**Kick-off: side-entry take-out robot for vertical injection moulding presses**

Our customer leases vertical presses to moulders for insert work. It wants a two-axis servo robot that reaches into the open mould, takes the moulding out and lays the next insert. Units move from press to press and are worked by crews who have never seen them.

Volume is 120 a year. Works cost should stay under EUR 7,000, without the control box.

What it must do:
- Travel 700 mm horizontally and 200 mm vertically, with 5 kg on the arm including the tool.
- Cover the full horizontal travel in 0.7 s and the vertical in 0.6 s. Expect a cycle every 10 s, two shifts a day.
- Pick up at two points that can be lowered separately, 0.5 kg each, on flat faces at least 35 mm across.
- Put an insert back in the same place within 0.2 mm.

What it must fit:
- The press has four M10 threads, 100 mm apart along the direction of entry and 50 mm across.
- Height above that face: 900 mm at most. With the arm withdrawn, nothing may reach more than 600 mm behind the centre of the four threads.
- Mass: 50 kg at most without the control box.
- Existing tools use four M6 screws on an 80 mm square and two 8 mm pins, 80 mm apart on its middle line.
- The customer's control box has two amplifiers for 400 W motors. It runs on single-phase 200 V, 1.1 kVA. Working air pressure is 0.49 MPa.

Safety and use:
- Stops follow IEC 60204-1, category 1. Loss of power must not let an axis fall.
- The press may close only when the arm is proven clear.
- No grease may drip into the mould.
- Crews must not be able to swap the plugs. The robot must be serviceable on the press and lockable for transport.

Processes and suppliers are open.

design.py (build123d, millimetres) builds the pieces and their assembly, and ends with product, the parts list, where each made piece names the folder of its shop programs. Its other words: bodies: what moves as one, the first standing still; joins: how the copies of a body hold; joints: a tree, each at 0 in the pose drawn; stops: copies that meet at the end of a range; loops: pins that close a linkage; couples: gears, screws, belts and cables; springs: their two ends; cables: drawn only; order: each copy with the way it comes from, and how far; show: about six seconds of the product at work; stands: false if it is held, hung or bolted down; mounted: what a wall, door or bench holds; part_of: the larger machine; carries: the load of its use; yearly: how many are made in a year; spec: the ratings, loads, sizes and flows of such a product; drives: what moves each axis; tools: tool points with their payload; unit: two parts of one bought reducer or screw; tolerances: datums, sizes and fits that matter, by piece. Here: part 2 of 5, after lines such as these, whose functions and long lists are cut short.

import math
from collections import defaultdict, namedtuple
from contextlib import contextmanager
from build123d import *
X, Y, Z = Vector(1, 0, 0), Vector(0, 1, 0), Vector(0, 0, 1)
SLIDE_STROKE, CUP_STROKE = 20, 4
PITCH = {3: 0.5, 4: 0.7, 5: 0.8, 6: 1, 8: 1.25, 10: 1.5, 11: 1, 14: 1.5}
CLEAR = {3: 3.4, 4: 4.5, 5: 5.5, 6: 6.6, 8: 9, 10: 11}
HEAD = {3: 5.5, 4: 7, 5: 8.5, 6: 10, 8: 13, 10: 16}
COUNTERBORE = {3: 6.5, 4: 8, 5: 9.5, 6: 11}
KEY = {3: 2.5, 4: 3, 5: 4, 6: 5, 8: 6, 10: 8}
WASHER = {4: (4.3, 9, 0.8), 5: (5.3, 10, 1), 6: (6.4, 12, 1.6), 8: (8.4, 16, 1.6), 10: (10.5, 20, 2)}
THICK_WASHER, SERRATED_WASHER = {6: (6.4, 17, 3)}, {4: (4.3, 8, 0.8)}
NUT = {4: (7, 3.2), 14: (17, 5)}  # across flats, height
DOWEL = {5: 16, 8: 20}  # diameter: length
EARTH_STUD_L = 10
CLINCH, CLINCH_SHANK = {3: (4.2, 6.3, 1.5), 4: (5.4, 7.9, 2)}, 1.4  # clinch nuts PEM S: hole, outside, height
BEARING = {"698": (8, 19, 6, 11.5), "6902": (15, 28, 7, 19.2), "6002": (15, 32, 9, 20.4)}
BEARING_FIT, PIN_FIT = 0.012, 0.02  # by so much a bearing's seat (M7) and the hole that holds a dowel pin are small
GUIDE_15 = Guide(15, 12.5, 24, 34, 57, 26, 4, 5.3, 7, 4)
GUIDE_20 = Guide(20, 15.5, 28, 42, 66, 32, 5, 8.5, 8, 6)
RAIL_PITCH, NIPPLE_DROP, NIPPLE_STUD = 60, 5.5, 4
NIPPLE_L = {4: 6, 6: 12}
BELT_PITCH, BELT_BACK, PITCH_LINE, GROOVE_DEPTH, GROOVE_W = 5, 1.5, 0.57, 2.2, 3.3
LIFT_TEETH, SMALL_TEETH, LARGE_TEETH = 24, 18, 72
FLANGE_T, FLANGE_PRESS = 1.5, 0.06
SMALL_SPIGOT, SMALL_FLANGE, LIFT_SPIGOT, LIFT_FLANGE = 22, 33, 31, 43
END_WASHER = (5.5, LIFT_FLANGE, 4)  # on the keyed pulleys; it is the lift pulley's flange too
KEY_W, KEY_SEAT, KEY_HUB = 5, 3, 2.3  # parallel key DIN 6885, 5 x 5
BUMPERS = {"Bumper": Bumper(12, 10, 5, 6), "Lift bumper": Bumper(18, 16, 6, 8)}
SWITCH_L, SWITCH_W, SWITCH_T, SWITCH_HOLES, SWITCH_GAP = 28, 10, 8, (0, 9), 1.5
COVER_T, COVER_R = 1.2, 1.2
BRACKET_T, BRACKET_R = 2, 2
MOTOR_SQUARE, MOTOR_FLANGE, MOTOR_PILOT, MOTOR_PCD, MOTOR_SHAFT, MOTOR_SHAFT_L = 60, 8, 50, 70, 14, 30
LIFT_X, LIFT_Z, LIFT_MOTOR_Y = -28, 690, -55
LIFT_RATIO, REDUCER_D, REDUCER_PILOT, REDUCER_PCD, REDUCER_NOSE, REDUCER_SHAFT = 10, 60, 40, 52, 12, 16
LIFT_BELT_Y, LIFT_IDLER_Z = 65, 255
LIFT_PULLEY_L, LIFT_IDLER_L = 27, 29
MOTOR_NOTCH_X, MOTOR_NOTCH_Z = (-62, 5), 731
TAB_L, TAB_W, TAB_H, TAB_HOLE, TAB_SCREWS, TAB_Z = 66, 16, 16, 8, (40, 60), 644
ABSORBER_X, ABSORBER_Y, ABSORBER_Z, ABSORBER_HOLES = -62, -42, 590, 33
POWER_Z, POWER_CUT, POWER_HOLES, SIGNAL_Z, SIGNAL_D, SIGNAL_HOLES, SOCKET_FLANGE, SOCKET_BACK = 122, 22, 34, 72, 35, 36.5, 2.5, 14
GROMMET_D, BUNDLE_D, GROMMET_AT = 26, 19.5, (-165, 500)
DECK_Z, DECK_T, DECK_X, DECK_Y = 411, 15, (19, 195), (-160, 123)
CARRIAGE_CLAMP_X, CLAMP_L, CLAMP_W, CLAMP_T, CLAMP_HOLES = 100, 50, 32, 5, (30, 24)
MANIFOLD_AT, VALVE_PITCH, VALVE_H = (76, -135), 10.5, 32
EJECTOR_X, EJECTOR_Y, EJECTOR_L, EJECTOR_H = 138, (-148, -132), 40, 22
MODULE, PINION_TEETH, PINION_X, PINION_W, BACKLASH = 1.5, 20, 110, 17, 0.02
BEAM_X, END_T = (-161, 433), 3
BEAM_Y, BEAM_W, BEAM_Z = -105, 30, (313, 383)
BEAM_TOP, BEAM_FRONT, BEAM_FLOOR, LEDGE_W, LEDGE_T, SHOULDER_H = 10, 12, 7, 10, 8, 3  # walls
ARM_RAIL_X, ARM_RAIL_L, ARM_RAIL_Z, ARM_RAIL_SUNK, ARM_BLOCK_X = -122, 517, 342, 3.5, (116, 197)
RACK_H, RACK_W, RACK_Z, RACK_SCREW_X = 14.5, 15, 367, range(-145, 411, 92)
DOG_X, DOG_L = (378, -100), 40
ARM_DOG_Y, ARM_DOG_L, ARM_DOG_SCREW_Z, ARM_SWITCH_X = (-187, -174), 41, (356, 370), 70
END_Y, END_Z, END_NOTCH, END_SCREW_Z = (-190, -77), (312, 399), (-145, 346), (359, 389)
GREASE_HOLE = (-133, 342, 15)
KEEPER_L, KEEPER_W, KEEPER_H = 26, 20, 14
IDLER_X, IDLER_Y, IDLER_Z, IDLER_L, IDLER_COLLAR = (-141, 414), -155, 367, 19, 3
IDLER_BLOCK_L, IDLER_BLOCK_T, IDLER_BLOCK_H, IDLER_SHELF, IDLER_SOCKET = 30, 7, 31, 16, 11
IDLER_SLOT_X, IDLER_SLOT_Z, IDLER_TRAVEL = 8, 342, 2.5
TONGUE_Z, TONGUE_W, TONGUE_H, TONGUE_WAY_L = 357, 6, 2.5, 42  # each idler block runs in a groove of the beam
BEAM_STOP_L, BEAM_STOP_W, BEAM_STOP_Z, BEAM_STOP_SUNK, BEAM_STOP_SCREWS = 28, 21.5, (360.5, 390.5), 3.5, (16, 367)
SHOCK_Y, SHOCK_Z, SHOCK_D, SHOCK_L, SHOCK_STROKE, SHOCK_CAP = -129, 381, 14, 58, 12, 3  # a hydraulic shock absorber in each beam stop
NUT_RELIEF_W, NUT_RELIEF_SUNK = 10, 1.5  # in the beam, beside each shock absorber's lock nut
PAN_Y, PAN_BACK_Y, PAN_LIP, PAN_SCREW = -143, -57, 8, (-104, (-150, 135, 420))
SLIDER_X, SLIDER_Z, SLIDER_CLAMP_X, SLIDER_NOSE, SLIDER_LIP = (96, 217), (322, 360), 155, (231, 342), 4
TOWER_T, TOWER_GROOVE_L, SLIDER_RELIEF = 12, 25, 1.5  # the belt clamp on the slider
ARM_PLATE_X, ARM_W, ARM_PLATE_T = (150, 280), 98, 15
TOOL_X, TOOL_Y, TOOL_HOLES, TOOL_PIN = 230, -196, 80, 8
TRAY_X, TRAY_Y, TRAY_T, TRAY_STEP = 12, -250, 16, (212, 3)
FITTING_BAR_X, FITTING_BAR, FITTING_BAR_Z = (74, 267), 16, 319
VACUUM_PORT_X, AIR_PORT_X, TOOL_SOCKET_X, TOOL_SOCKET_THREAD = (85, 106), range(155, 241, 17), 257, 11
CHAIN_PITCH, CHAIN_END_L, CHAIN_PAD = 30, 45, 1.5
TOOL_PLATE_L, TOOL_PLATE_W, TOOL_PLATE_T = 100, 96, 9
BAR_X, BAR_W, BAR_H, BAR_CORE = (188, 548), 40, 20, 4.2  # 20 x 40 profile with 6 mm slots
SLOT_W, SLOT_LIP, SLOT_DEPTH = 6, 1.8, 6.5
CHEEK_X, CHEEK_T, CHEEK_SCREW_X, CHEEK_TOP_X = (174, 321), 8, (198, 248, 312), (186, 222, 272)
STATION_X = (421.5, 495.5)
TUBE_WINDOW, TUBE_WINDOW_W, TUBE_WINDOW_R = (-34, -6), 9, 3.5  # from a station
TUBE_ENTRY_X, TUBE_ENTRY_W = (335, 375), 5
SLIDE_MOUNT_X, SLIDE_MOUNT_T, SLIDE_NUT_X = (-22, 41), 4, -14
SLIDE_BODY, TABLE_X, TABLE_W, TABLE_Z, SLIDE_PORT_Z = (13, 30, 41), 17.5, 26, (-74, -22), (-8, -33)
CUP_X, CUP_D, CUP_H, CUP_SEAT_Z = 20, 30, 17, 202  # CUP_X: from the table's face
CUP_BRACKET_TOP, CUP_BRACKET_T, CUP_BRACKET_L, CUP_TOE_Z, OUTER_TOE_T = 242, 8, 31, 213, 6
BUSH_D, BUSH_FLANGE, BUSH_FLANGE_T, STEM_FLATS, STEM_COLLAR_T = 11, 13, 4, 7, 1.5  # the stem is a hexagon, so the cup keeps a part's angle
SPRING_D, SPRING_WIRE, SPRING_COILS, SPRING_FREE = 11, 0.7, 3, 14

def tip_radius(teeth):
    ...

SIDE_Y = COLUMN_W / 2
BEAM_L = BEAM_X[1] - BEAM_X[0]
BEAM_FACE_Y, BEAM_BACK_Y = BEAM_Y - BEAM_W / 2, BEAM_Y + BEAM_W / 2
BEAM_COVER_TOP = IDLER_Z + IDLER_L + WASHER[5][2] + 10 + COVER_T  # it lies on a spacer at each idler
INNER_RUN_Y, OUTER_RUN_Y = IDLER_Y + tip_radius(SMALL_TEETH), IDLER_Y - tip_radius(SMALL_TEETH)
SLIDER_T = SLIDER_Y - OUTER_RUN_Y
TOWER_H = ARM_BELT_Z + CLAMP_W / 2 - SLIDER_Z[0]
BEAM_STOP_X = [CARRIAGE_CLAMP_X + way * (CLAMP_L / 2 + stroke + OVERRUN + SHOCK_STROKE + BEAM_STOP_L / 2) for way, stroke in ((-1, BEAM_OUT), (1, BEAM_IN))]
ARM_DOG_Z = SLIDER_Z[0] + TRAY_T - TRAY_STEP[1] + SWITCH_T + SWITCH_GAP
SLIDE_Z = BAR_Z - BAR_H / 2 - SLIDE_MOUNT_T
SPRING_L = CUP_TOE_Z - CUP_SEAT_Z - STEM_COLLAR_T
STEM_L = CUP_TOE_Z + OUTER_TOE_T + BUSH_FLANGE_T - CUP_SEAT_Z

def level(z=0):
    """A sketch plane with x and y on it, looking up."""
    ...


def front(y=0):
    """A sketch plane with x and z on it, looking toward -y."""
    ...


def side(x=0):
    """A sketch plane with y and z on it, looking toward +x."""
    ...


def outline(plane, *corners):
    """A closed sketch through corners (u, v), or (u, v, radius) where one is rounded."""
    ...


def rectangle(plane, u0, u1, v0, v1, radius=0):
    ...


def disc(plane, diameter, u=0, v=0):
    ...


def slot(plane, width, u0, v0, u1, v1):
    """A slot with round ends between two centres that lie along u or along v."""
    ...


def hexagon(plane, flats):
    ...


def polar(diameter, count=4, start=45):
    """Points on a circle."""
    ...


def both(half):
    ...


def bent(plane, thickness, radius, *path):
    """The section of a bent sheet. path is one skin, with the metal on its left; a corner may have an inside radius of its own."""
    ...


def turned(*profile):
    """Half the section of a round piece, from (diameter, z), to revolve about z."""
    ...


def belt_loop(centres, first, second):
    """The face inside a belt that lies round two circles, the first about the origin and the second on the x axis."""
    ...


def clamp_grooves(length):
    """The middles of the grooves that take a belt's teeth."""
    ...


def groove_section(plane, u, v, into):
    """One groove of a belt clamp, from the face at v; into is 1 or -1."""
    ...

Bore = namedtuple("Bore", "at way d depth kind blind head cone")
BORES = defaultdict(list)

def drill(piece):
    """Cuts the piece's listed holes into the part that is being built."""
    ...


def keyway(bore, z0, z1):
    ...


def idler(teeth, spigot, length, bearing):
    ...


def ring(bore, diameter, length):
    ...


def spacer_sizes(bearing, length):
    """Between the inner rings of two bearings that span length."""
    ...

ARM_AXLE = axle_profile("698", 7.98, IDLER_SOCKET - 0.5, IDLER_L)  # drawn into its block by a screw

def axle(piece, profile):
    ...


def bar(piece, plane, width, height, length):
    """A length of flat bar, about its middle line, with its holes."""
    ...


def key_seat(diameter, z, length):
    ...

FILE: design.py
# ---------------------------------------------------------------- beam

def beam_section():
    """About the middle of its underside, with the ledge that the rack lies on. Rail and rack are pushed against the two sides of the shoulder."""
    half, height, ledge, web, rail = BEAM_W / 2, BEAM_Z[1] - BEAM_Z[0], RACK_Z - BEAM_Z[0], END_SCREW_Z[0] - BEAM_Z[0], GUIDE_20.rail_w / 2
    with BuildSketch() as section:
        add(outline(level(), (-half, 0, 1), (half, 0, 1), (half, ledge - LEDGE_T, 2), (half + LEDGE_W, ledge - LEDGE_T, 1), (half + LEDGE_W, ledge), (half, ledge),
                    (half, height + SHOULDER_H), (rail, height + SHOULDER_H), (rail, height), (-half, height)))
        for z0, z1 in ((BEAM_FLOOR, web - 5), (web + 5, height - BEAM_TOP)):  # two cells
            add(rectangle(level(), BEAM_FRONT - half, half - 6, z0, z1, 1), mode=Mode.SUBTRACT)
    return section.sketch


def tongue_ways():
    """The grooves for the idler blocks, open at the beam's ends."""
    z, half = TONGUE_Z - BEAM_Z[0], TONGUE_W / 2
    return [slot(front(-BEAM_W / 2), TONGUE_W, x0, z, x1, z) for x0, x1 in ((-half, TONGUE_WAY_L - half), (BEAM_L - TONGUE_WAY_L + half, BEAM_L + half))]


def rail_way():
    """The pocket for the arm's rail, which is pushed against its lower wall."""
    x, z = ARM_RAIL_X - BEAM_X[0], ARM_RAIL_Z - GUIDE_15.rail_w / 2 - BEAM_Z[0]
    return rectangle(front(-BEAM_W / 2), x - 5.5, x + ARM_RAIL_L + 5.5, z, z + GUIDE_15.rail_w + 1, 5)


def stop_ways():
    """The pockets whose walls take the blow on the beam stops."""
    half, (z0, z1) = (BEAM_STOP_L + 0.05) / 2, [z - BEAM_Z[0] for z in BEAM_STOP_Z]
    return [rectangle(front(-BEAM_W / 2), x - BEAM_X[0] - half, x - BEAM_X[0] + half, z0 - 4.5, z1, 4.5) for x in BEAM_STOP_X]


def nut_reliefs():
    """Room for the corners of the lock nuts, wherever they come to stand."""
    z, reach = SHOCK_Z - BEAM_Z[0], BEAM_STOP_L / 2 + NUT[SHOCK_D][1]
    rear, fore = [x - BEAM_X[0] for x in BEAM_STOP_X]
    return [slot(front(-BEAM_W / 2), NUT_RELIEF_W, x0, z, x1, z) for x0, x1 in ((rear - reach, rear), (fore, fore + reach))]


def make_beam():
    with BuildPart() as part:
        extrude(side() * beam_section(), BEAM_L)
        extrude(tongue_ways(), -TONGUE_H - 0.5, mode=Mode.SUBTRACT)
        extrude(rail_way(), -ARM_RAIL_SUNK, mode=Mode.SUBTRACT)
        extrude(stop_ways(), -BEAM_STOP_SUNK, mode=Mode.SUBTRACT)
        extrude(nut_reliefs(), -NUT_RELIEF_SUNK, mode=Mode.SUBTRACT)
        drill("Beam")
    return part.part


RACK_STEP = math.pi * MODULE
RACK_GAPS = [x for k in range(-100, 100) if 3 < (x := PINION_X - BEAM_X[0] + k * RACK_STEP) < BEAM_L - 3]


def make_rack():
    """From its pitch line; a gap lies opposite the pinion."""
    flank, back, teeth = math.tan(math.radians(20)), MODULE - RACK_H, []
    for x in RACK_GAPS[::-1]:
        half = lambda y: RACK_STEP / 4 + BACKLASH / 2 + y * flank
        teeth += [(x + way * half(y), y) for way, y in ((1, MODULE), (1, -1.25 * MODULE), (-1, -1.25 * MODULE), (-1, MODULE))]
    with BuildPart() as part:
        extrude(outline(level(), (0, back), (BEAM_L, back), (BEAM_L, MODULE), *teeth, (0, MODULE)), RACK_W)
        drill("Rack")
    return part.part


def make_switch_dog():
    """Its flat top passes under the traverse switches."""
    rise = DECK_Z - SWITCH_T - SWITCH_GAP - BRACKET_T - RACK_Z - RACK_W
    with BuildPart() as part:
        extrude(bent(side(-DOG_L / 2), BRACKET_T, BRACKET_R, (-4.5, 0), (12, 0), (12, rise), (22, rise)), DOG_L)
        drill("Switch dog")
    return part.part


def make_arm_dog():
    """From the rear end plate; the arm's switch runs under it."""
    with BuildPart() as part:
        extrude(bent(front(ARM_DOG_Y[1]), BRACKET_T, BRACKET_R, (0, ARM_DOG_SCREW_Z[1] + 6 - ARM_DOG_Z), (0, 0), (ARM_DOG_L, 0)), ARM_DOG_Y[1] - ARM_DOG_Y[0])
        drill("Arm dog")
    return part.part


def make_rail_keeper():
    return bar("Rail keeper", side(), KEEPER_W, KEEPER_H, KEEPER_L)


def make_beam_stop():
    return bar("Beam stop", side(), BEAM_STOP_W, BEAM_STOP_Z[1] - BEAM_STOP_Z[0], BEAM_STOP_L)


def end_plate(piece):
    """About the middle of the beam's underside."""
    (y0, y1), (z0, z1), (notch_y, notch_z) = END_Y, END_Z, END_NOTCH
    plane = Plane((0, -BEAM_Y, -BEAM_Z[0]), Y, X)
    with BuildPart() as part:
        extrude(outline(plane, (y0, notch_z, 1), (notch_y, notch_z, 1.5), (notch_y, z0, 3), (PAN_BACK_Y, z0, 2), (PAN_BACK_Y, BEAM_Z[0] + PAN_LIP, 2), (y1 - 7, BEAM_Z[0] + PAN_LIP, 3), (y1 - 7, RACK_Z - 8, 3), (y1, RACK_Z, 3), (y1, z1, 4), (notch_y - 5, z1), (notch_y - 5, BEAM_COVER_TOP), (y0, BEAM_COVER_TOP, 2.4)), END_T)
        extrude(disc(plane, GREASE_HOLE[2], *GREASE_HOLE[:2]), END_T, mode=Mode.SUBTRACT)
        drill(piece)
    return part.part


def make_front_end_plate():
    return end_plate("Front end plate")


def make_rear_end_plate():
    return end_plate("Rear end plate")


def make_beam_cover():
    """From the rear end of its top outer edge; the slots let the idlers move."""
    screw_y = IDLER_Y - END_Y[0]
    with BuildPart() as part:
        extrude(bent(side(), COVER_T, COVER_R, (screw_y + 7, 0), (0, 0), (0, END_NOTCH[1] - BEAM_COVER_TOP)), BEAM_L)
        for x in IDLER_X:
            extrude(slot(level(), CLEAR[4], x - BEAM_X[0] - IDLER_TRAVEL, screw_y, x - BEAM_X[0] + IDLER_TRAVEL, screw_y), -COVER_T, mode=Mode.SUBTRACT)
    return part.part


def make_drip_pan():
    """It keeps the grease of the arm's guide and the rack off the mould; the end plates close its ends."""
    with BuildPart() as part:
        extrude(bent(side(), COVER_T, COVER_R, (PAN_Y - BEAM_Y, PAN_LIP - COVER_T), (PAN_Y - BEAM_Y, -COVER_T), (PAN_BACK_Y - BEAM_Y, -COVER_T), (PAN_BACK_Y - BEAM_Y, PAN_LIP - COVER_T)), BEAM_L)
        drill("Drip pan")
    return part.part


def make_idler_block():
    """From the top of its shelf at the beam's face. The tongue keeps the belt from tipping it."""
    reach, top, half = IDLER_Y - 17 - BEAM_FACE_Y, IDLER_Z - IDLER_COLLAR, (TONGUE_W - 0.05) / 2
    with BuildPart() as part:
        extrude(outline(side(-IDLER_BLOCK_L / 2), (0, 0), (reach, 0), (reach, -IDLER_SHELF), (-IDLER_BLOCK_T, -IDLER_SHELF), (-IDLER_BLOCK_T, -IDLER_BLOCK_H), (0, -IDLER_BLOCK_H)), IDLER_BLOCK_L)
        extrude(rectangle(side(-IDLER_BLOCK_L / 2), 0, TONGUE_H, TONGUE_Z - top - half, TONGUE_Z - top + half), IDLER_BLOCK_L)
        for x in both(IDLER_SLOT_X):
            extrude(slot(front(), CLEAR[5], x - IDLER_TRAVEL, IDLER_SLOT_Z - top, x + IDLER_TRAVEL, IDLER_SLOT_Z - top), IDLER_BLOCK_T, mode=Mode.SUBTRACT)
        drill("Idler block")
    return part.part


def make_arm_axle():
    return axle("Arm axle", ARM_AXLE)


def make_arm_idler():
    return idler(SMALL_TEETH, SMALL_SPIGOT, IDLER_L, "698")


def make_arm_spacer():
    return ring(*spacer_sizes("698", IDLER_L))


# ---------------------------------------------------------------- arm and tool

def make_slider():
    """From the foot of its tower, on the face toward the blocks, which stand on its lip. The tower stands inside the belt and has the grooves for its teeth."""
    x0, x1, nose = [x - SLIDER_CLAMP_X for x in (*SLIDER_X, SLIDER_NOSE[0])]
    height, low, lip = [z - SLIDER_Z[0] for z in (SLIDER_Z[1], SLIDER_NOSE[1], ARM_RAIL_Z - GUIDE_15.width / 2)]
    top, half = TOWER_H, CLAMP_L / 2
    with BuildPart() as part:
        extrude(outline(front(), (x0, 0), (nose, 0), (nose, low), (x1, low, 6), (x1, height), (half + 3, height, 6), (half + 3, top), (-half - 3, top), (-half - 3, height, 6), (x0, height)), SLIDER_T)
        extrude(rectangle(front(), x0, nose, 0, lip), -SLIDER_LIP)
        extrude(rectangle(front(), x0, x1, height - SLIDER_RELIEF, top), SLIDER_T - TOWER_T, mode=Mode.SUBTRACT)
        for x in clamp_grooves(CLAMP_L):
            revolve(outline(level(top - TOWER_GROOVE_L), (x, -SLIDER_T), (x, GROOVE_DEPTH - SLIDER_T), (x + 1.5, GROOVE_DEPTH - SLIDER_T, 1.5), (x + 1.5, -SLIDER_T)), Axis((x, 0, top - TOWER_GROOVE_L), Y), mode=Mode.SUBTRACT)
        extrude([groove_section(level(top - TOWER_GROOVE_L), x, -SLIDER_T, 1) for x in clamp_grooves(CLAMP_L)], TOWER_GROOVE_L, mode=Mode.SUBTRACT)
        drill("Slider")
    return part.part


def make_arm_plate():
    """About the middle of the tool face."""
    with BuildPart() as part:
        extrude(rectangle(level(), ARM_PLATE_X[0] - TOOL_X, ARM_PLATE_X[1] - TOOL_X, *both(ARM_W / 2)), ARM_PLATE_T)
        drill("Arm plate")
    return part.part


def make_chain_tray():
    """From its front edge above the tool face's middle."""
    x0, x1, step, notch = [x - TOOL_X for x in (TRAY_X, ARM_PLATE_X[1], TRAY_STEP[0], SLIDER_NOSE[0] + 12)]
    narrow, wide = OUTER_RUN_Y - 1 - TRAY_Y, TOOL_Y + ARM_W / 2 - TRAY_Y
    with BuildPart() as part:
        extrude(outline(level(), (x0, 0), (x1, 0), (x1, wide), (notch, wide), (notch, narrow, 9), (x0, narrow)), TRAY_T)
        extrude(rectangle(level(TRAY_T), x0, step, 0, wide), -TRAY_STEP[1], mode=Mode.SUBTRACT)
        extrude(rectangle(level(), x0 + 10, ARM_PLATE_X[0] - TOOL_X - 4, 18, narrow - 22, 9), TRAY_T, mode=Mode.SUBTRACT)  # lightening
        drill("Chain tray")
    return part.part


def make_fitting_bar():
    return bar("Fitting bar", side(), FITTING_BAR, FITTING_BAR, FITTING_BAR_X[1] - FITTING_BAR_X[0])


def make_tool_plate():
    """Two pins locate it; its four screws lie in open slots."""
    half = TOOL_HOLES / 2
    with BuildPart() as part:
        extrude(rectangle(level(), *both(TOOL_PLATE_L / 2), *both(TOOL_PLATE_W / 2)), -TOOL_PLATE_T)
        for x in both(half):
            for y0, y1 in ((-TOOL_PLATE_W, -half), (half, TOOL_PLATE_W)):
                extrude(slot(level(), CLEAR[6], x, y0, x, y1), -TOOL_PLATE_T, mode=Mode.SUBTRACT)
        drill("Tool plate")
    return part.part


def make_bar_cheek():
    return bar("Bar cheek", side(), CHEEK_T, BAR_H, CHEEK_X[1] - CHEEK_X[0])


def t_slot(plane, play=0):
    """A slot of the profile, from its face at v = 0; with play, the nut in it."""
    half = [(SLOT_W / 2 - play, -3 * play), (SLOT_W / 2 - play, -SLOT_LIP), (5 - play, -SLOT_LIP), (5 - play, -3.6), (2.2 + 2 * play, 4 * play - SLOT_DEPTH)]
    return outline(plane, *half, *[(-u, v) for u, v in half[::-1]])


def bar_section():
    with BuildSketch() as section:
        add(rectangle(level(), *both(BAR_W / 2), *both(BAR_H / 2), 1))
        add(rectangle(level(), *both(3), *both(BAR_H / 2 - 2), 1), mode=Mode.SUBTRACT)
        for way in both(1):
            add(disc(level(), BAR_CORE, way * BAR_W / 4), mode=Mode.SUBTRACT)
            add(t_slot(Plane((way * BAR_W / 2, 0, 0), Y * -way, Z)), mode=Mode.SUBTRACT)
            for up in both(1):
                add(t_slot(Plane((way * BAR_W / 4, up * BAR_H / 2, 0), X * up, Z)), mode=Mode.SUBTRACT)
    return section.sketch


def tube_window(plane, x=0, wider=0):
    return rectangle(plane, x + TUBE_WINDOW[0] - wider, x + TUBE_WINDOW[1] + wider, *both(TUBE_WINDOW_W / 2 + wider), TUBE_WINDOW_R + wider)


def make_tool_bar():
    """The slides' tubes go in from below, along the middle cell, and out through a window at each station."""
    with BuildPart() as part:
        extrude(side() * bar_section(), BAR_X[1] - BAR_X[0])
        for x in STATION_X:
            extrude(tube_window(front(), x - BAR_X[0]), BAR_W, mode=Mode.SUBTRACT)
        extrude(slot(level(), TUBE_ENTRY_W, TUBE_ENTRY_X[0] - BAR_X[0], 0, TUBE_ENTRY_X[1] - BAR_X[0], 0), -BAR_H, mode=Mode.SUBTRACT)
    return part.part


def make_slide_mount():
    with BuildPart() as part:
        extrude(rectangle(level(), *SLIDE_MOUNT_X, *both(SLIDE_BODY[1] / 2), 2), SLIDE_MOUNT_T)
        drill("Slide mount")
    return part.part


def cup_bracket(piece, low, toe):
    """From the height at which both toes meet, on the face toward the table."""
    top = CUP_BRACKET_TOP - CUP_TOE_Z
    with BuildPart() as part:
        extrude(outline(front(TABLE_W / 2), (0, low), (CUP_BRACKET_L, low), (CUP_BRACKET_L, toe), (CUP_BRACKET_T, toe, 4.5), (CUP_BRACKET_T, top), (0, top)), TABLE_W)
        if toe:
            fillet(part.edges().filter_by(Axis.Z).group_by(Axis.X)[-1], 7)
        drill(piece)
    return part.part


def make_inner_cup_bracket():
    return cup_bracket("Inner cup bracket", CUP_SEAT_Z - CUP_TOE_Z, 0)


def make_outer_cup_bracket():
    return cup_bracket("Outer cup bracket", 0, OUTER_TOE_T)


BUSH_PROFILE = [(BUSH_D - 0.56, 0), (BUSH_D + 0.04, 0.3), (BUSH_D + 0.04, OUTER_TOE_T), (BUSH_FLANGE, OUTER_TOE_T), (BUSH_FLANGE, OUTER_TOE_T + BUSH_FLANGE_T)]
STEM_SHOULDER = STEM_COLLAR_T + SPRING_L - CUP_STROKE
STEM_PROFILE = [(15, 0), (15, STEM_COLLAR_T), (9.2, STEM_COLLAR_T), (9.2, STEM_SHOULDER)]


def make_stem_bush():
    with BuildPart() as part:
        revolve(turned((0, 0), *BUSH_PROFILE, (0, BUSH_PROFILE[-1][1])), Axis.Z)
        extrude(hexagon(level(), STEM_FLATS), BUSH_PROFILE[-1][1], mode=Mode.SUBTRACT)
    return part.part


def make_cup_stem():
    """Hollow for the vacuum; its shoulder ends the stroke before the spring closes."""
    with BuildPart() as part:
        revolve(turned((0, 0), *STEM_PROFILE, (0, STEM_SHOULDER)), Axis.Z)
        extrude(hexagon(level(STEM_SHOULDER), STEM_FLATS - 0.05), STEM_L - STEM_SHOULDER)
        drill("Cup stem")
    return part.part


def make_cup_spring():
    return ring(SPRING_D - 2 * SPRING_WIRE, SPRING_D, SPRING_L)


# ---------------------------------------------------------------- bought parts

def make_screw(standard, size, length):
    head = {"ISO4762": [(HEAD[size], 0), (HEAD[size], 0.9 * size), (0.9 * HEAD[size], size)],
            "ISO7380": [(min(1.9 * size, 10.5), 0), (min(1.9 * size, 10.5), 0.08 * size), (1.7 * size, 0.25 * size), (0.8 * size, 0.55 * size)],
            "ISO10642": [(2.24 * size, 0)], "ISO4026": []}[standard]
    neck, top = -0.62 * size if standard == "ISO10642" else 0, head[-1][1] if head else 0
    with BuildPart() as part:
        revolve(turned((0, -length), (0.8 * size, -length), (size, 0.1 * size - length), (size, neck), *head, (0, top)), Axis.Z)
        extrude(hexagon(level(top), KEY[size] if standard == "ISO4762" else size / 2), -size / 2, mode=Mode.SUBTRACT)
    return part.part


def make_nut(size):
    flats, height = NUT[size]
    with BuildPart() as part:
        extrude(hexagon(level(), flats), height)
        extrude(disc(level(), size), height, mode=Mode.SUBTRACT)
    return part.part


def make_earth_stud():
    """Its head is pressed flush into the sheet."""
    with BuildPart() as part:
        extrude(disc(level(), 4), EARTH_STUD_L)
    return part.part


def flush_head(at, out, diameter):
    """A sunk screw of a bought unit: its rim and its socket."""
    plane = Plane(at, z_dir=out)
    extrude(disc(plane, diameter + 0.8), -1, mode=Mode.SUBTRACT)
    extrude(disc(plane, diameter), -1)
    extrude(hexagon(plane, diameter / 2), -1, mode=Mode.SUBTRACT)


def make_clinch_nut(size):
    """Its knurled shank points down, into the sheet."""
    hole, outside, height = CLINCH[size]
    with BuildPart() as part:
        revolve(turned((size, -CLINCH_SHANK), (hole + 0.06, -CLINCH_SHANK), (hole + 0.06, 0), (outside, 0), (outside, height), (size, height)), Axis.Z)
    return part.part


def make_edge_trim():
    """About the edge of the sheet that it grips."""
    with BuildPart() as part:
        extrude(rectangle(side(), *both(COVER_T / 2 + 0.8), -1, 4, 0.5), MOTOR_NOTCH_X[1] - MOTOR_NOTCH_X[0] - 3)
        extrude(rectangle(side(), *both(COVER_T / 2), 0, 4), MOTOR_NOTCH_X[1] - MOTOR_NOTCH_X[0], mode=Mode.SUBTRACT)
    return part.part


def make_dowel(d, length):
    with BuildPart() as part:
        revolve(turned((0, 0), (0.8 * d, 0), (d, 0.1 * d), (d, length - 0.1 * d), (0.8 * d, length), (0, length)), Axis.Z)
    return part.part


def make_hex_spacer(size, length):
    """A stud below, a thread above."""
    with BuildPart() as part:
        extrude(hexagon(level(), HEAD[size]), length)
        extrude(disc(level(), size), -1.5 * size)
        extrude(disc(level(length), size), -2 * size, mode=Mode.SUBTRACT)
    return part.part


def make_key(length):
    with BuildPart() as part:
        extrude(slot(side(), KEY_W, 0, (KEY_W - length) / 2, 0, (length - KEY_W) / 2), KEY_W)
    return part.part


def make_inner_ring(bearing):
    bore, _, width, inner = BEARING[bearing]
    return ring(bore, inner, width)


def make_outer_ring(bearing):
    _, outside, width, inner = BEARING[bearing]
    return ring(inner + 0.1, outside, width)


def rail_section(plane, guide, play=0):
    w, h = guide.rail_w / 2 + play, guide.rail_h
    half = [(w, 0), (w, h - 7), (w - 1.5, h - 5.5), (w - 1.5, h - 4 - play), (w, h - 2.5 - play), (w, h - 1), (w - 1, h + play)]
    return outline(plane, *half, *[(-u, v) for u, v in half[::-1]])


def rail_holes(length):
    count = int((length - 10) // RAIL_PITCH) + 1
    return [(length - (count - 1) * RAIL_PITCH) / 2 + k * RAIL_PITCH for k in range(count)]


def make_rail(piece, guide, length):
    with BuildPart() as part:
        extrude(rail_section(side(), guide), length)
        drill(piece)
    return part.part


def make_block(piece, guide):
    """Steel body between two end caps with their wipers."""
    low, half, cap = guide.rail_h - 8 + guide.screw - 4, guide.length / 2, 8
    with BuildPart() as part:
        extrude(rectangle(side(cap - half), *both(guide.width / 2), low, guide.height), guide.length - 2 * cap)
        extrude(rectangle(side(-half), *both(guide.width / 2 - 0.5), low, guide.height - 0.7, 1), guide.length)
        extrude(rail_section(side(-half), guide, 0.05), guide.length, mode=Mode.SUBTRACT)
        drill(piece)
    return part.part


def make_grease_nipple(size):
    top = NIPPLE_L[size]
    with BuildPart() as part:
        extrude(hexagon(level(), size + 2), top / 3)
        revolve(turned((0, -NIPPLE_STUD), (size, -NIPPLE_STUD), (size, top / 3), (0.75 * size, 0.6 * top), (size + 0.5, 0.75 * top, size / 6), (0.7 * size, top), (0, top)), Axis.Z)
    return part.part


def make_motor(piece, length):
    """The flange's face is z = 0, the shaft points up, the plugs toward +x."""
    half, notch = MOTOR_SQUARE / 2, 19.5

    def body(z, inset=0):
        quarter = [(half - inset, notch - inset, 2), (notch - inset, notch - inset, 4.5), (notch - inset, half - inset, 2)]
        return outline(level(z), *[(u * c - v * s, u * s + v * c, r) for c, s in polar(2, 4, 0) for u, v, r in quarter])

    seams = (-MOTOR_FLANGE, 78 - length, 32 - length, 20 - length, -length)  # stator, brake or end bell, bearing plate, encoder
    with BuildPart() as part:
        extrude(rectangle(level(), *both(half), *both(half), 3), -MOTOR_FLANGE)
        extrude(disc(level(), MOTOR_PILOT), 3)
        extrude(body(0, 0.6), 1 - length)
        for top, low in zip(seams, seams[1:]):
            extrude(body(low), top - low - 0.8)
        extrude(rectangle(side(half - 1), *both(11), -length, 22 - length, 2), 14)
        extrude(rectangle(side(half - 1), *both(15), -POWER_PLUG[piece] - 11, 11 - POWER_PLUG[piece], 2), 11)
        extrude(disc(level(11 - POWER_PLUG[piece]), 9, half + 5.5), BOOT_L, taper=3)
        for way in both(1):
            flush_head((half + 10, way * 11, -POWER_PLUG[piece]), X, 3.8)
            flush_head((half + 13, way * 7, 11 - length), X, 3.8)
            for x in both(14):
                flush_head((x, way * 25, -length), -Z, 4.5)
        revolve(turned((0, 3), (MOTOR_SHAFT + 0.1, 3), (MOTOR_SHAFT + 0.1, -12), (28.1, -12), (28.1, -60), (0, -60)), Axis.Z, mode=Mode.SUBTRACT)
        drill(piece)
    return part.part


POWER_PLUG = {"Lift motor": 52, "Traverse motor": 100}  # from the flange
MOTOR_KEY_L, MOTOR_KEY_Z, REDUCER_KEY_Z, BOOT_L = 25, 16, 27, 12


def make_rotor():
    with BuildPart() as part:
        revolve(turned((0, MOTOR_SHAFT_L), (MOTOR_SHAFT, MOTOR_SHAFT_L), (MOTOR_SHAFT, -12.05), (28, -12.05), (28, -59.95), (0, -59.95)), Axis.Z)
        key_seat(MOTOR_SHAFT, MOTOR_KEY_Z, MOTOR_KEY_L)
    return part.part


REDUCER_L = SIDE_Y - LIFT_MOTOR_Y
REDUCER_SHOULDER = LIFT_BELT_Y - 1 - SIDE_Y


def make_reducer():
    """The output face is z = 0; the square flange below takes the motor."""
    with BuildPart() as part:
        revolve(turned((0, REDUCER_NOSE), (REDUCER_PILOT, REDUCER_NOSE), (REDUCER_PILOT, 0), (REDUCER_D, 0), (REDUCER_D, -REDUCER_L + 26), (0, -REDUCER_L + 26)), Axis.Z)
        extrude(rectangle(level(-REDUCER_L), *both(31), *both(31), 3), 26)
        revolve(turned((0, REDUCER_NOSE), (22.1, REDUCER_NOSE), (22.1, -22), (40.1, -22), (40.1, -45), (14.1, -45), (14.1, 40 - REDUCER_L), (28.1, 40 - REDUCER_L), (28.1, 6 - REDUCER_L), (20, 6 - REDUCER_L),
                       (20, 3.5 - REDUCER_L), (MOTOR_PILOT, 3.5 - REDUCER_L), (MOTOR_PILOT, -REDUCER_L), (0, -REDUCER_L)), Axis.Z, mode=Mode.SUBTRACT)
        drill("Reducer")
    return part.part


def make_reducer_output():
    end = REDUCER_SHOULDER + LIFT_PULLEY_L - 1
    with BuildPart() as part:
        revolve(turned((0, end), (REDUCER_SHAFT, end), (REDUCER_SHAFT, REDUCER_SHOULDER), (22, REDUCER_SHOULDER), (22, -22.05), (40, -22.05), (40, -44.95), (0, -44.95)), Axis.Z)
        key_seat(REDUCER_SHAFT, REDUCER_KEY_Z, MOTOR_KEY_L)
        drill("Reducer output")
    return part.part


def make_reducer_input():
    """The sun's shaft with the keyed hub for the motor."""
    with BuildPart() as part:
        revolve(turned((0, -45.5), (14, -45.5), (14, 39.95 - REDUCER_L), (28, 39.95 - REDUCER_L), (28, 6.05 - REDUCER_L), (MOTOR_SHAFT, 6.05 - REDUCER_L), (MOTOR_SHAFT, 32 - REDUCER_L), (0, 32 - REDUCER_L)), Axis.Z)
        keyway(MOTOR_SHAFT, 6 - REDUCER_L, 32 - REDUCER_L)
    return part.part


def make_belt(centres, first_teeth, second_teeth, width):
    first, second = tip_radius(first_teeth), tip_radius(second_teeth)
    with BuildPart() as part:
        extrude(belt_loop(centres, first + BELT_BACK, second + BELT_BACK), width, dir=Z)
        extrude(belt_loop(centres, first, second), width, dir=Z, mode=Mode.SUBTRACT)
    return part.part


def make_bumper(piece):
    d, height, size, stud = BUMPERS[piece]
    with BuildPart() as part:
        revolve(turned((0, -stud), (size, -stud), (size, 0), (d, 0), (d, height, 1), (0, height)), Axis.Z)
    return part.part


SHOCK_PISTON = (-17, -13)


def make_shock_absorber():
    """From its stop's face. The body is threaded all along; oil and return spring are not drawn"""
    (low, high), back = SHOCK_PISTON, -SHOCK_CAP - SHOCK_L
    with BuildPart() as part:
        revolve(turned((0, back), (SHOCK_D - 2, back), (SHOCK_D, back + 1), (SHOCK_D, -SHOCK_CAP), (4.1, -SHOCK_CAP), (4.1, high), (8, high), (8, low - SHOCK_STROKE), (0, low - SHOCK_STROKE)), Axis.Z)
        extrude(hexagon(level(back), 6), 4, mode=Mode.SUBTRACT)
    return part.part


def make_shock_rod():
    (low, high), cap = SHOCK_PISTON, SHOCK_STROKE - SHOCK_CAP
    with BuildPart() as part:
        revolve(turned((0, low), (7.9, low), (7.9, high), (4, high), (4, cap), (10, cap), (10, SHOCK_STROKE, 0.5), (0, SHOCK_STROKE)), Axis.Z)
    return part.part


def make_proximity_switch():
    """It senses with the -x end of its top face; the lead leaves at +x."""
    with BuildPart() as part:
        extrude(rectangle(level(), *both(SWITCH_L / 2), *both(SWITCH_W / 2), 1), SWITCH_T)
        drill("Proximity switch")
    return part.part


def make_surge_absorber():
    with BuildPart() as part:
        extrude(rectangle(front(), *both(7), *both(ABSORBER_HOLES / 2 + 4), 2), 2)
        extrude(rectangle(front(), *both(7), *both(ABSORBER_HOLES / 2 - 4), 1), 8)
        drill("Surge absorber")
    return part.part


def make_power_socket():
    """A square housing with a locking bow, on a flange; its mouth is at +z."""
    with BuildPart() as part:
        extrude(rectangle(level(), *both(POWER_HOLES / 2 + 5), *both(14), 3), SOCKET_FLANGE)
        extrude(rectangle(level(), *both(POWER_CUT / 2 - 0.5), *both(POWER_CUT / 2 - 0.5), 1), -SOCKET_BACK)
        extrude(rectangle(level(), *both(13), *both(13), 2), 24)
        extrude(rectangle(level(14), *both(9), 13, 16), 12)
        extrude(rectangle(level(24), *both(10.5), *both(10.5), 1), -12, mode=Mode.SUBTRACT)
        drill("Power socket")
    return part.part


def make_signal_socket():
    """A round keyed shell on a square flange; its mouth is at +z."""
    with BuildPart() as part:
        extrude(rectangle(level(), *both(SIGNAL_HOLES / 2 + 4), *both(SIGNAL_HOLES / 2 + 4), 3), SOCKET_FLANGE)
        extrude(disc(level(-SOCKET_BACK), SIGNAL_D), SOCKET_BACK + 18)
        extrude(disc(level(18), SIGNAL_D - 4), -12, mode=Mode.SUBTRACT)
        extrude(rectangle(level(18), SIGNAL_D / 2 - 3.5, SIGNAL_D / 2 - 1, -1, 1), -12)
        drill("Signal socket")
    return part.part


TOOL_SOCKET_STUD, TOOL_SOCKET_L, TOOL_PLUG_STUD, TOOL_PLUG_Z, TOOL_PLUG_REACH = 10, 6, 5, 14, 16


def make_tool_socket():
    """It is screwed into the fitting bar; the plug's thread is at +z."""
    with BuildPart() as part:
        extrude(hexagon(level(), 13), 3)
        revolve(turned((0, -TOOL_SOCKET_STUD), (TOOL_SOCKET_THREAD, -TOOL_SOCKET_STUD), (TOOL_SOCKET_THREAD, TOOL_SOCKET_L), (0, TOOL_SOCKET_L)), Axis.Z)
        extrude(disc(level(TOOL_SOCKET_L), 8), -TOOL_PLUG_STUD - 2, mode=Mode.SUBTRACT)
    return part.part

def make_tool_plug():
    """Angled; its lead leaves at +x."""
    with BuildPart() as part:
        revolve(turned((0, -TOOL_PLUG_STUD), (8, -TOOL_PLUG_STUD), (8, 0), (10.5, 0), (10.5, 4), (9.6, 4), (9.6, TOOL_PLUG_Z + 5, 2), (0, TOOL_PLUG_Z + 5)), Axis.Z)
        extrude(disc(side(), 8, 0, TOOL_PLUG_Z), TOOL_PLUG_REACH)
    return part.part


def make_window_grommet():
    """It lines a window of the tool bar, from the bar's face."""
    with BuildPart() as part:
        extrude(tube_window(front(), wider=1), 0.8)
        extrude(tube_window(front(), wider=0.1), -3)
        extrude(tube_window(front(), wider=-0.5), 3, both=True, mode=Mode.SUBTRACT)
    return part.part


def make_grommet(wall):
    """A cable tie draws its sleeve, below, onto the bundle."""
    with BuildPart() as part:
        revolve(turned((BUNDLE_D, -12), (BUNDLE_D + 3, -12), (BUNDLE_D + 3, -2), (GROMMET_D + 5, -2, 1), (GROMMET_D + 5, 0), (GROMMET_D, 0), (GROMMET_D, wall), (GROMMET_D + 3, wall), (GROMMET_D + 1, wall + 2), (BUNDLE_D, wall + 2)), Axis.Z)
    return part.part


def make_regulator():
    """Its back is y = 0; the bowl hangs below, the knob stands above, and the air goes through along x."""
    with BuildPart() as part:
        extrude(rectangle(level(-16), *both(20), 0, 40, 3), 32)
        extrude(disc(level(-16), 34, 0, 21), -60)
        extrude(disc(level(16), 28, 0, 21), 36)
        extrude(disc(front(40), 26), -12)
        extrude(disc(side(-32), 14, 21, 0), 64)
        extrude(disc(side(-32), 8, 21, 0), 64, mode=Mode.SUBTRACT)
        drill("Filter regulator")
    return part.part


VALVE_X = [(k - 2) * VALVE_PITCH for k in range(5)]
VALVE_PORT_Y = [(-11, -3)] * 3 + [(-11,), (-3,)]  # two slides, the spare grip circuit, two ejectors


def make_valve_manifold():
    """Five valves on a base, with their outlets on top and the supply at the back."""
    with BuildPart() as part:
        extrude(rectangle(level(), *both(34), *both(17), 1), 14)
        for x, ports in zip(VALVE_X, VALVE_PORT_Y):
            extrude(rectangle(level(14), x - 5, x + 5, *both(17), 1), VALVE_H - 14)
            for y in ports:
                extrude(disc(level(VALVE_H), 4, x, y), -6, mode=Mode.SUBTRACT)
        extrude(disc(front(17), 8, 0, 7), 10, mode=Mode.SUBTRACT)
        drill("Valve manifold")
    return part.part


def make_ejector():
    """Air comes in on top, the vacuum leaves at +x."""
    with BuildPart() as part:
        extrude(rectangle(level(), *both(EJECTOR_L / 2), *both(7), 2), EJECTOR_H)
        extrude(disc(level(EJECTOR_H), 4, -16), -6, mode=Mode.SUBTRACT)
        extrude(disc(side(EJECTOR_L / 2), 6, 0, 16), -6, mode=Mode.SUBTRACT)
        drill("Ejector")
    return part.part


ELBOW_STUD, LONG_ELBOW, BARB_Z, BARB_L = 4, 6, 7, 9


def elbow_sizes(tube, longer=0):
    """Body diameter, height of the socket's axis, and its reach."""
    return tube + 5, 6.5 + tube / 2 + longer, 9 + tube


def make_cup_elbow():
    """The tube is pushed onto its barb, which points to +x."""
    with BuildPart() as part:
        extrude(hexagon(level(), 9), 3)
        revolve(turned((0, -ELBOW_STUD), (5, -ELBOW_STUD), (5, 2), (8, 2), (8, BARB_Z + 4, 1), (0, BARB_Z + 4)), Axis.Z)
        extrude(disc(side(), 6, 0, BARB_Z), BARB_L - 3)
        extrude(disc(side(), 4.2, 0, BARB_Z), BARB_L)
        extrude(disc(side(), 2.5, 0, BARB_Z), BARB_L, mode=Mode.SUBTRACT)
        extrude(disc(level(BARB_Z + 2), 3), -BARB_Z - 2 - ELBOW_STUD, mode=Mode.SUBTRACT)
    return part.part


def make_elbow(tube, needle=False, longer=0):
    """A swivelling push-in elbow on an M5 stud; the socket points to +x. With a needle it is a speed controller."""
    body, height, reach = elbow_sizes(tube, longer)
    with BuildPart() as part:
        extrude(hexagon(level(), 9), 3)
        revolve(turned((0, -ELBOW_STUD), (5, -ELBOW_STUD), (5, 2), (body - 0.4, 2), (body - 0.4, height + body / 2 + 0.4, 2), (0, height + body / 2 + 0.4)), Axis.Z)
        extrude(disc(side(), body - 1, 0, height), reach)
        if needle:
            extrude(hexagon(level(height), 6), body / 2 + 3)
            extrude(disc(level(height), 4.5), body / 2 + 8)
        extrude(disc(side(reach), tube, 0, height), -reach, mode=Mode.SUBTRACT)
        extrude(disc(side(reach), tube + 1.6, 0, height), -3, mode=Mode.SUBTRACT)
        extrude(disc(level(height), 2.5), -height - ELBOW_STUD, mode=Mode.SUBTRACT)
    return part.part


def make_release_sleeve():
    with BuildPart() as part:
        revolve(turned((4, -3), (5.6, -3), (5.6, 0), (9, 0), (9, 3, 0.5), (4, 3)), Axis.Z)
    return part.part


def chain_piece(chain, eye, pin, piece=None):
    """A link from its eye at the origin to its pin one pitch along x; +z is the outside of the loop. An end piece has a mouth in place of one of them."""
    half, outer, middle = chain.height / 2, chain.width / 2, CHAIN_PITCH / 2
    cheek, inner, lid = outer - 3, outer - 3.2 - chain.wall, outer - 3.4 - chain.wall
    gaps = [half * math.tan(math.radians(abs(stop) / 2)) + 0.01 for stop in chain.stops]  # the lids are the stops
    x0 = (0, 0) if eye else (CHAIN_PITCH - CHAIN_END_L, CHAIN_PITCH - CHAIN_END_L + 5)
    x1 = (CHAIN_PITCH, CHAIN_PITCH) if pin else (CHAIN_END_L, CHAIN_END_L - 5)

    def plate(eye_cut, pin_cut):
        start = [(0, half), (0, 0), (middle - 4, -half)] if eye and eye_cut else [(x0[0], half), (x0[1], -half)]
        end = [(middle + 4, -half), (CHAIN_PITCH, 0), (CHAIN_PITCH, half)] if pin and pin_cut else [(x1[1], -half), (x1[0], half)]
        with BuildSketch() as sketch:
            add(outline(level(), *start, *end))
            for x, there, cut in sorted([(0, eye, eye_cut), (CHAIN_PITCH, pin, pin_cut)], key=lambda end: end[2]):
                if there:
                    add(disc(level(), chain.height + 0.6 * cut, x), mode=Mode.SUBTRACT if cut else Mode.ADD)
        return sketch.sketch

    with BuildPart() as part:
        extrude(rectangle(level(half), x0[0] + (gaps[0] if eye else 0.4), x1[0] - (gaps[0] if pin else 0.4), *both(lid)), -chain.wall)
        extrude(rectangle(level(-half), x0[1] + gaps[1] * eye, x1[1] - gaps[1] * pin, *both(lid)), chain.wall)
        for way in both(1):
            for sketch, y0, y1 in ((plate(True, True), lid, outer), (plate(False, True), cheek, outer), (plate(True, False), inner, inner + chain.wall)):
                extrude(front(way * y0) * sketch, y1 - y0, dir=Y * way)
            if eye:
                extrude(disc(front(way * cheek), chain.pin + 0.2), 3, dir=Y * way, mode=Mode.SUBTRACT)
                marks = [disc(front(way * outer), 3.5, chain.pin / 2 + 3), rectangle(front(way * outer), 9, 17, half - 4, half - 1.5)]  # a dimple, and the slot that opens the lid
                extrude(marks, 1, dir=Y * -way, mode=Mode.SUBTRACT)
            if pin:
                extrude(disc(front(way * inner), chain.pin, CHAIN_PITCH), outer - inner - 0.6, dir=Y * way)
        if piece:
            screws = chain.screws[0] if eye else CHAIN_PITCH - chain.screws[0]
            extrude(rectangle(level(chain.pad * half), screws - 12, screws + 12, *both(outer)), chain.pad * CHAIN_PAD)
            for y in both(chain.screws[1]):
                extrude(disc(level(-chain.pad * half), 8.5, screws, y), chain.pad * chain.wall, mode=Mode.SUBTRACT)
            drill(piece)
    return part.part


def make_slot_nut():
    with BuildPart() as part:
        extrude(t_slot(side(-5), 0.2), 10)
        extrude(disc(level(), 4), -SLOT_DEPTH, mode=Mode.SUBTRACT)
    return part.part


def make_end_cap():
    with BuildPart() as part:
        extrude(rectangle(side(), *both(BAR_W / 2), *both(BAR_H / 2), 1), 3)
        for y in both(BAR_W / 4):
            extrude(disc(side(), BAR_CORE + 0.08, y), -7)
    return part.part


PISTON_X, PISTON_D, PISTON_L, ROD_D = 1, 8, 4, 4


def slide_way(z, play=0):
    x = SLIDE_BODY[0] / 2
    return outline(level(z), (x, -3.5 - play), (x + 4 + play, -5.5 - play), (x + 4 + play, 5.5 + play), (x, 3.5 + play))


def make_air_slide():
    """It hangs by its top face; the table's way is on its +x side, the stroke adjuster on -y."""
    thick, wide, long = SLIDE_BODY
    with BuildPart() as part:
        extrude(rectangle(level(), *both(thick / 2), *both(wide / 2), 1), -long)
        extrude(slide_way(-1), -long - 7)
        extrude(rectangle(level(-long - 5), -4.5, TABLE_X - 2, -wide / 2 - 4, -TABLE_W / 2 - 0.5, 0.5), 6)
        for x in (-1.5, 4.5):
            extrude(disc(front(-wide / 2 - 4), 4.5, x, -long - 2), 2)
            extrude(hexagon(Plane((x, -wide / 2 - 6, -long - 2), z_dir=Y), 2), 1.5, mode=Mode.SUBTRACT)
        adjuster = Plane((TABLE_X - 6, -wide / 2 - 1.3, -long - 5), X, -Z)
        extrude(hexagon(adjuster, 4.5), 2)
        extrude(disc(adjuster, 3), 12)
        flush_head((thick / 2 + 4, 0, -10), X, 5.5)
        extrude(disc(level(4 - long), PISTON_D, PISTON_X), SLIDE_STROKE + PISTON_L, mode=Mode.SUBTRACT)
        extrude(disc(level(-long), ROD_D + 0.1, PISTON_X), 4, mode=Mode.SUBTRACT)
        drill("Air slide")
    return part.part


def make_air_slide_table():
    (low, high), (thick, _, long) = TABLE_Z, SLIDE_BODY
    with BuildPart() as part:
        extrude(rectangle(level(low), thick / 2 + 0.5, TABLE_X, *both(TABLE_W / 2), 0.5), high - low)
        extrude(rectangle(level(CUP_BRACKET_TOP + 0.5 - SLIDE_Z), TABLE_X - 2, TABLE_X + 4, *both(TABLE_W / 2), 1), high - CUP_BRACKET_TOP - 0.5 + SLIDE_Z)
        extrude(slide_way(low + 5, 0.05), high - low, mode=Mode.SUBTRACT)
        extrude(rectangle(level(low), -3, TABLE_X, *both(TABLE_W / 2), 0.5), 5)
        extrude(disc(level(low), ROD_D, PISTON_X), 4 - long - low)
        extrude(disc(level(low), 6, PISTON_X), 7)
        extrude(disc(level(4 - long), PISTON_D - 0.1, PISTON_X), PISTON_L)
        extrude(disc(side(TABLE_X + 4), 4.5, 0, high - 5.5), -4, mode=Mode.SUBTRACT)
        for z in (high - 8.5, high - 14):
            flush_head((TABLE_X - 7, -TABLE_W / 2, z), -Y, 3.8)
        drill("Air slide table")
    return part.part


def make_slide_switch():
    with BuildPart() as part:
        extrude(rectangle(front(), *both(3), -4, 18, 1), -4)
        drill("Slide switch")
    return part.part


def make_cup_adapter():
    with BuildPart() as part:
        extrude(hexagon(level(), 12), -2)
        revolve(turned((0, ELBOW_STUD), (5, ELBOW_STUD), (5, -1), (6, -1), (6, -6), (8, -6), (6, -8), (0, -8)), Axis.Z)
        extrude(disc(level(ELBOW_STUD), 2.5), -12, mode=Mode.SUBTRACT)
    return part.part


def make_suction_cup():
    with BuildPart() as part:
        revolve(turned((6, 0), (15, 0, 1), (15, -5, 1), (11.5, -6.5, 0.5), (CUP_D, 4.5 - CUP_H, 1), (CUP_D - 1, -CUP_H), (CUP_D - 3, -CUP_H), (CUP_D - 6, 3.5 - CUP_H), (8, -8), (8, -4), (6, -4)), Axis.Z)
    return part.part


# ---------------------------------------------------------------- putting it together

PLACES, BODIES, JOINS = defaultdict(list), {"frame": []}, []
STEPS = [[]]  # the order, and the groups that are being built aside
STANDARD = {}  # screws, washers and dowel pins: piece -> standard


def pose(at, z=Z, x=None):
    """A piece's origin, and where its z and x axes point."""
    return Location(Plane(at, z_dir=z) if x is None else Plane(at, x, z))


def copy_of(piece, body, place):
    PLACES[piece].append(place if isinstance(place, Location) else Pos(place))
    name = f"{piece}-{len(PLACES[piece])}"
    BODIES.setdefault(body, []).append(name)
    return name


def step(copies, way=None, travel=40, **words):
    STEPS[-1].append({"put": list(copies), **({"from": list(way), "travel": travel} if way else {}), **words})


def put(piece, body, place, way=None, travel=40, **words):
    """One copy comes in from the side way."""
    step([name := copy_of(piece, body, place)], way, travel, **words)
    return name


@contextmanager
def group(name, way=None, travel=40, **words):
    STEPS.append([])
    yield
    steps = STEPS.pop()
    STEPS[-1].append({"group": name, "steps": steps})
    step(["@" + name], way, travel, **words)


def body_of(copy):
    return next(body for body, copies in BODIES.items() if copy in copies)


def bore(copy, at, way, d, depth, kind="plain", blind=False, head=None, cone=False):
    """Lists a hole with its piece; at and way are in the robot's frame."""
    piece, _, number = copy.rpartition("-")
    back = PLACES[piece][int(number) - 1].inverse()
    start, end = [(back * Pos(point)).position for point in (Vector(at), Vector(at) + way)]
    hole = Bore(*[tuple(round(v, 3) + 0 for v in vector) for vector in (start, end - start)], d, round(depth, 3), kind, blind, head, cone)
    middle = lambda h: Vector(h.at) + Vector(h.way) * h.depth / 2
    if all((middle(hole) - middle(other)).length > 0.01 for other in BORES[piece]):
        BORES[piece].append(hole)


def tap(copy, at, way, size, reach, wall=None):
    """A thread through a wall, or a blind one that goes 1.5 pitches past the screw's tip."""
    bore(copy, at, way, size, wall or math.ceil(2 * (reach + 1.5 * PITCH[size])) / 2, "tapped", not wall)


def washer_piece(kind, size):
    name, standard = next(names for table, *names in WASHER_NAMES if table is kind)
    STANDARD[f"{name} M{size}"] = f"{standard} M{size}"
    return f"{name} M{size}"


def screws(size, length, way, points, through, into, wall=None, sunk=0, washer=None, standard="ISO4762", body=None, drawn=False, spare=0):
    """Screws that enter at points and run along way, through (copy, thickness) pairs and into a thread of the copy into.
    A copy of None is a gap or a slot; sunk: the depth of a counterbore; drawn: the thread belongs to the bought part's own shape; spare: thread for adjusting."""
    piece, body, points = f"{SCREW_NAMES[standard]} M{size}x{length}", body or body_of(into), [Vector(p) for p in points]
    STANDARD[piece] = f"{standard} M{size}x{length}"
    seat = sunk - (washer[size][2] if washer else 0)
    if washer:
        step([copy_of(washer_piece(washer, size), body, pose(at + way * sunk, -way)) for at in points], -way, 10)
    cone = standard == "ISO10642"
    for at in points:
        head, deep = (round(2.24 * size + 0.2, 2), round((2.24 * size + 0.2 - CLEAR[size]) / 2, 2)) if cone else (COUNTERBORE[size], sunk) if sunk else None, 0
        for copy, thickness in through:
            if copy:
                bore(copy, at + way * deep, way, CLEAR[size], thickness, head=head, cone=cone)
            head, deep = None, deep + thickness
        if into and not drawn:
            tap(into, at + way * deep, way, size, length + seat - deep + spare, wall)
    names = [copy_of(piece, body, pose(at + way * (seat + 0.1 * cone), -way)) for at in points]
    step(names, -way, length + 2)
    return names


SCREW_NAMES = {"ISO4762": "Screw", "ISO7380": "Button screw", "ISO10642": "Sunk screw", "ISO4026": "Set screw"}
WASHER_NAMES = [(WASHER, "Washer", "ISO7089"), (THICK_WASHER, "Thick washer", "thick washer DIN 7349,"), (SERRATED_WASHER, "Serrated washer", "serrated lock washer DIN 6798 A,")]


def dowels(d, points, out, host, guest=None, walls=(None, None), way=None):
    """Pins pressed half-way into host at points; out points away from that face, and the copy guest slips over them.
    walls: of host and guest, where a hole goes right through; way: the side that the pins come from, if not out."""
    piece, half, way = f"Dowel {d}x{DOWEL[d]}", DOWEL[d] / 2, way or out
    STANDARD[piece] = f"ISO2338 {d}x{DOWEL[d]}"
    names = [copy_of(piece, body_of(host), pose(Vector(at) - out * half, out)) for at in points]
    step(names, way, 25)
    JOINS.extend([name, host, "press"] for name in names)
    for at in points:
        for copy, into, size, wall in ((host, -out, d - PIN_FIT, walls[0]), (guest, out, d + PIN_FIT, walls[1])):
            if copy:
                bore(copy, at, into, size, wall or half + 1, "reamed", not wall)


def pinned(piece, body, place, host, points, out, walls=(None, None)):
    """A piece that goes onto 5 mm dowel pins in host."""
    guest = copy_of(piece, body, place)
    dowels(5, points, out, host, guest, walls)
    step([guest], out)
    return guest


def stud(piece, into, at, out, size, length, x=None, wall=None):
    """A bought part that is screwed in by its own stud; out points away from the face."""
    tap(into, at, -out, size, length, wall)
    return put(piece, body_of(into), pose(at, out, x), out, length + 2)


def bumper(piece, into, at, out):
    return stud(piece, into, at, out, BUMPERS[piece].thread, BUMPERS[piece].stud)


def guide_blocks(size, guide, body, middles, up, along, leave):
    """Two blocks run onto their rail from the end at leave; their grease nipples point away from each other."""
    blocks = []
    for middle, way in zip(map(Vector, middles), (-along, along)):
        blocks.append((put(f"Block {size}", body, pose(middle, up, way), along, leave + 40 - middle.dot(along)), middle))
        stud(f"Grease nipple M{guide.nipple}", blocks[-1][0], middle + way * guide.length / 2 + up * (guide.height - NIPPLE_DROP), way, guide.nipple, NIPPLE_STUD)
    return blocks


def eye_end(at, out):
    """Where an earth lead leaves its eye, beside the nut."""
    return Vector(at) + out + (Y if out == Z else -Z) * 5.5


def earth_studs(sheet, points, out, thickness):
    """Clinch studs in a sheet, on spots that are masked for coating; each takes the eye of one earth lead."""
    body, points = body_of(sheet), [Vector(p) for p in points]
    for at in points:
        bore(sheet, at, -out, 4, thickness, "drilled")
    studs = [copy_of("Earth stud", body, pose(at - out * thickness, out)) for at in points]
    step(studs, -out, EARTH_STUD_L + 2)
    JOINS.extend([name, sheet, "press"] for name in studs)
    step([copy_of(washer_piece(SERRATED_WASHER, 4), body, pose(at, out)) for at in points], out, EARTH_STUD_L)
    step([copy_of("Nut M4", body, pose(at + out * SERRATED_WASHER[4][2], out)) for at in points], out, EARTH_STUD_L)
    return [eye_end(at, out) for at in points]


def earth_screw(into, at, out, wall=None):
    screws(4, 8, -out, [at], [], into, wall, washer=SERRATED_WASHER)
    return eye_end(at, out)


def rail(piece, guide, length, start, along, up, into, wall):
    copy = put(piece, body_of(into), pose(start, up, along), up)
    screws(guide.screw, 16, -up, [Vector(start) + along * s + up * guide.rail_h for s in rail_holes(length)], [(copy, guide.rail_h)], into, wall, sunk=guide.sunk)
    return copy


def block_holes(guide, middle, along, across):
    return [Vector(middle) + along * a + across * b for a in both(guide.holes / 2) for b in both(guide.holes / 2)]


def bearing(number, inner_body, outer_body, at, axis, way, seat):
    inner, outer = copy_of(f"Inner ring {number}", inner_body, pose(at, axis)), copy_of(f"Outer ring {number}", outer_body, pose(at, axis))
    step([inner, outer], way, 15)
    JOINS.append([outer, seat, "press"])
    return inner


def bearing_pair(number, spacer, inner_body, outer_body, at, axis, length, seat):
    """Two bearings pressed into the ends of seat, with a spacer between their inner rings."""
    width = BEARING[number][2]
    first = bearing(number, inner_body, outer_body, at, axis, -axis, seat)
    put(spacer, inner_body, pose(Vector(at) + axis * width, axis), axis, length)
    return first, bearing(number, inner_body, outer_body, Vector(at) + axis * (length - width), axis, axis, seat)


def flanges(piece, pulley, at, axis, span):
    for offset, way in ((0, -axis), (span - FLANGE_T, axis)):
        JOINS.append([put(piece, body_of(pulley), pose(Vector(at) + axis * offset, axis), way, 15), pulley, "press"])


def proximity_switch(into, at, out, lead):
    """Returns the point where its lead leaves."""
    switch = put("Proximity switch", body_of(into), pose(at, out, lead), out, 15)
    screws(3, 10, -out, [Vector(at) + out * SWITCH_T + lead * s for s in SWITCH_HOLES], [(switch, SWITCH_T)], into, sunk=3.2)
    return Vector(at) + out * SWITCH_T / 2 + lead * SWITCH_L / 2


def clinched(piece, body, place, way, thickness, *seats):
    """A sheet piece with its clinch nuts. A seat is a thread size, a point on the nut's side, and the way out of that face."""
    with group(f"{piece.lower()} {len(PLACES[piece]) + 1}", way, 20):
        sheet = put(piece, body, place)
        for size, at, out in seats:
            bore(sheet, at, -out, CLINCH[size][0], thickness, "drilled")
            JOINS.append([put(f"Clinch nut M{size}", body, pose(at, out), out, 4), sheet, "press"])
    return sheet


def cover_tab(into, corner, out, up, wall=None):
    """Its long leg lies on a face that looks along up; its short leg faces out."""
    tab = clinched("Cover tab", body_of(into), pose(corner, up, out), up, BRACKET_T, (4, Vector(corner) + up * TAB_HOLE - out * BRACKET_T, -out))
    screws(4, 8, -up, [Vector(corner) - out * s + up * BRACKET_T for s in TAB_SCREWS], [(tab, BRACKET_T)], into, wall)
    return tab


def cover_screws(way, points, cover, into=None, wall=None, **words):
    """Into a thread of the copy into, or else into a clinch nut. The washers bite through the coat, and so earth the cover."""
    screws(4, 8 if into else 6, way, points, [(cover, COVER_T)], into, wall, washer=SERRATED_WASHER, body=body_of(cover), **words)


def end_washer(shaft, at, out, gap, **words):
    """It clamps a keyed pulley against its shoulder; the shaft ends a gap short of it."""
    put("End washer", body_of(shaft), pose(at, out), out, 10)
    screws(5, 12, -out, [Vector(at) + out * END_WASHER[2]], [(None, END_WASHER[2] + gap)], shaft, **words)


def set_screws(hub, at, size, shaft, diameter, lengths):
    """One on the key, which lies toward +x, and one on the shaft."""
    for out, length, tip in zip((X, -Y), lengths, (shaft / 2 - KEY_SEAT + KEY_W, shaft / 2)):
        screws(size, length, -out, [at + out * (tip + length)], [], hub, (diameter - shaft) / 2 + 1, standard="ISO4026")


def chain_end(chain, piece, body, pin, outward, along, into=None):
    """outward: from its pin to its mouth; along: the way in which the chain is counted there."""
    outside = along.cross(-Y)
    end, way = put(piece, body, pose(pin + outward * CHAIN_PITCH * (outward != along), outside, along), outside * -chain.pad), outside * chain.pad
    screws(4, 10, way, [pin + outward * chain.screws[0] + Y * y + way * (chain.height / 2 - chain.wall) for y in both(chain.screws[1])], [(end, chain.wall + CHAIN_PAD)], into, standard="ISO7380", body=body)
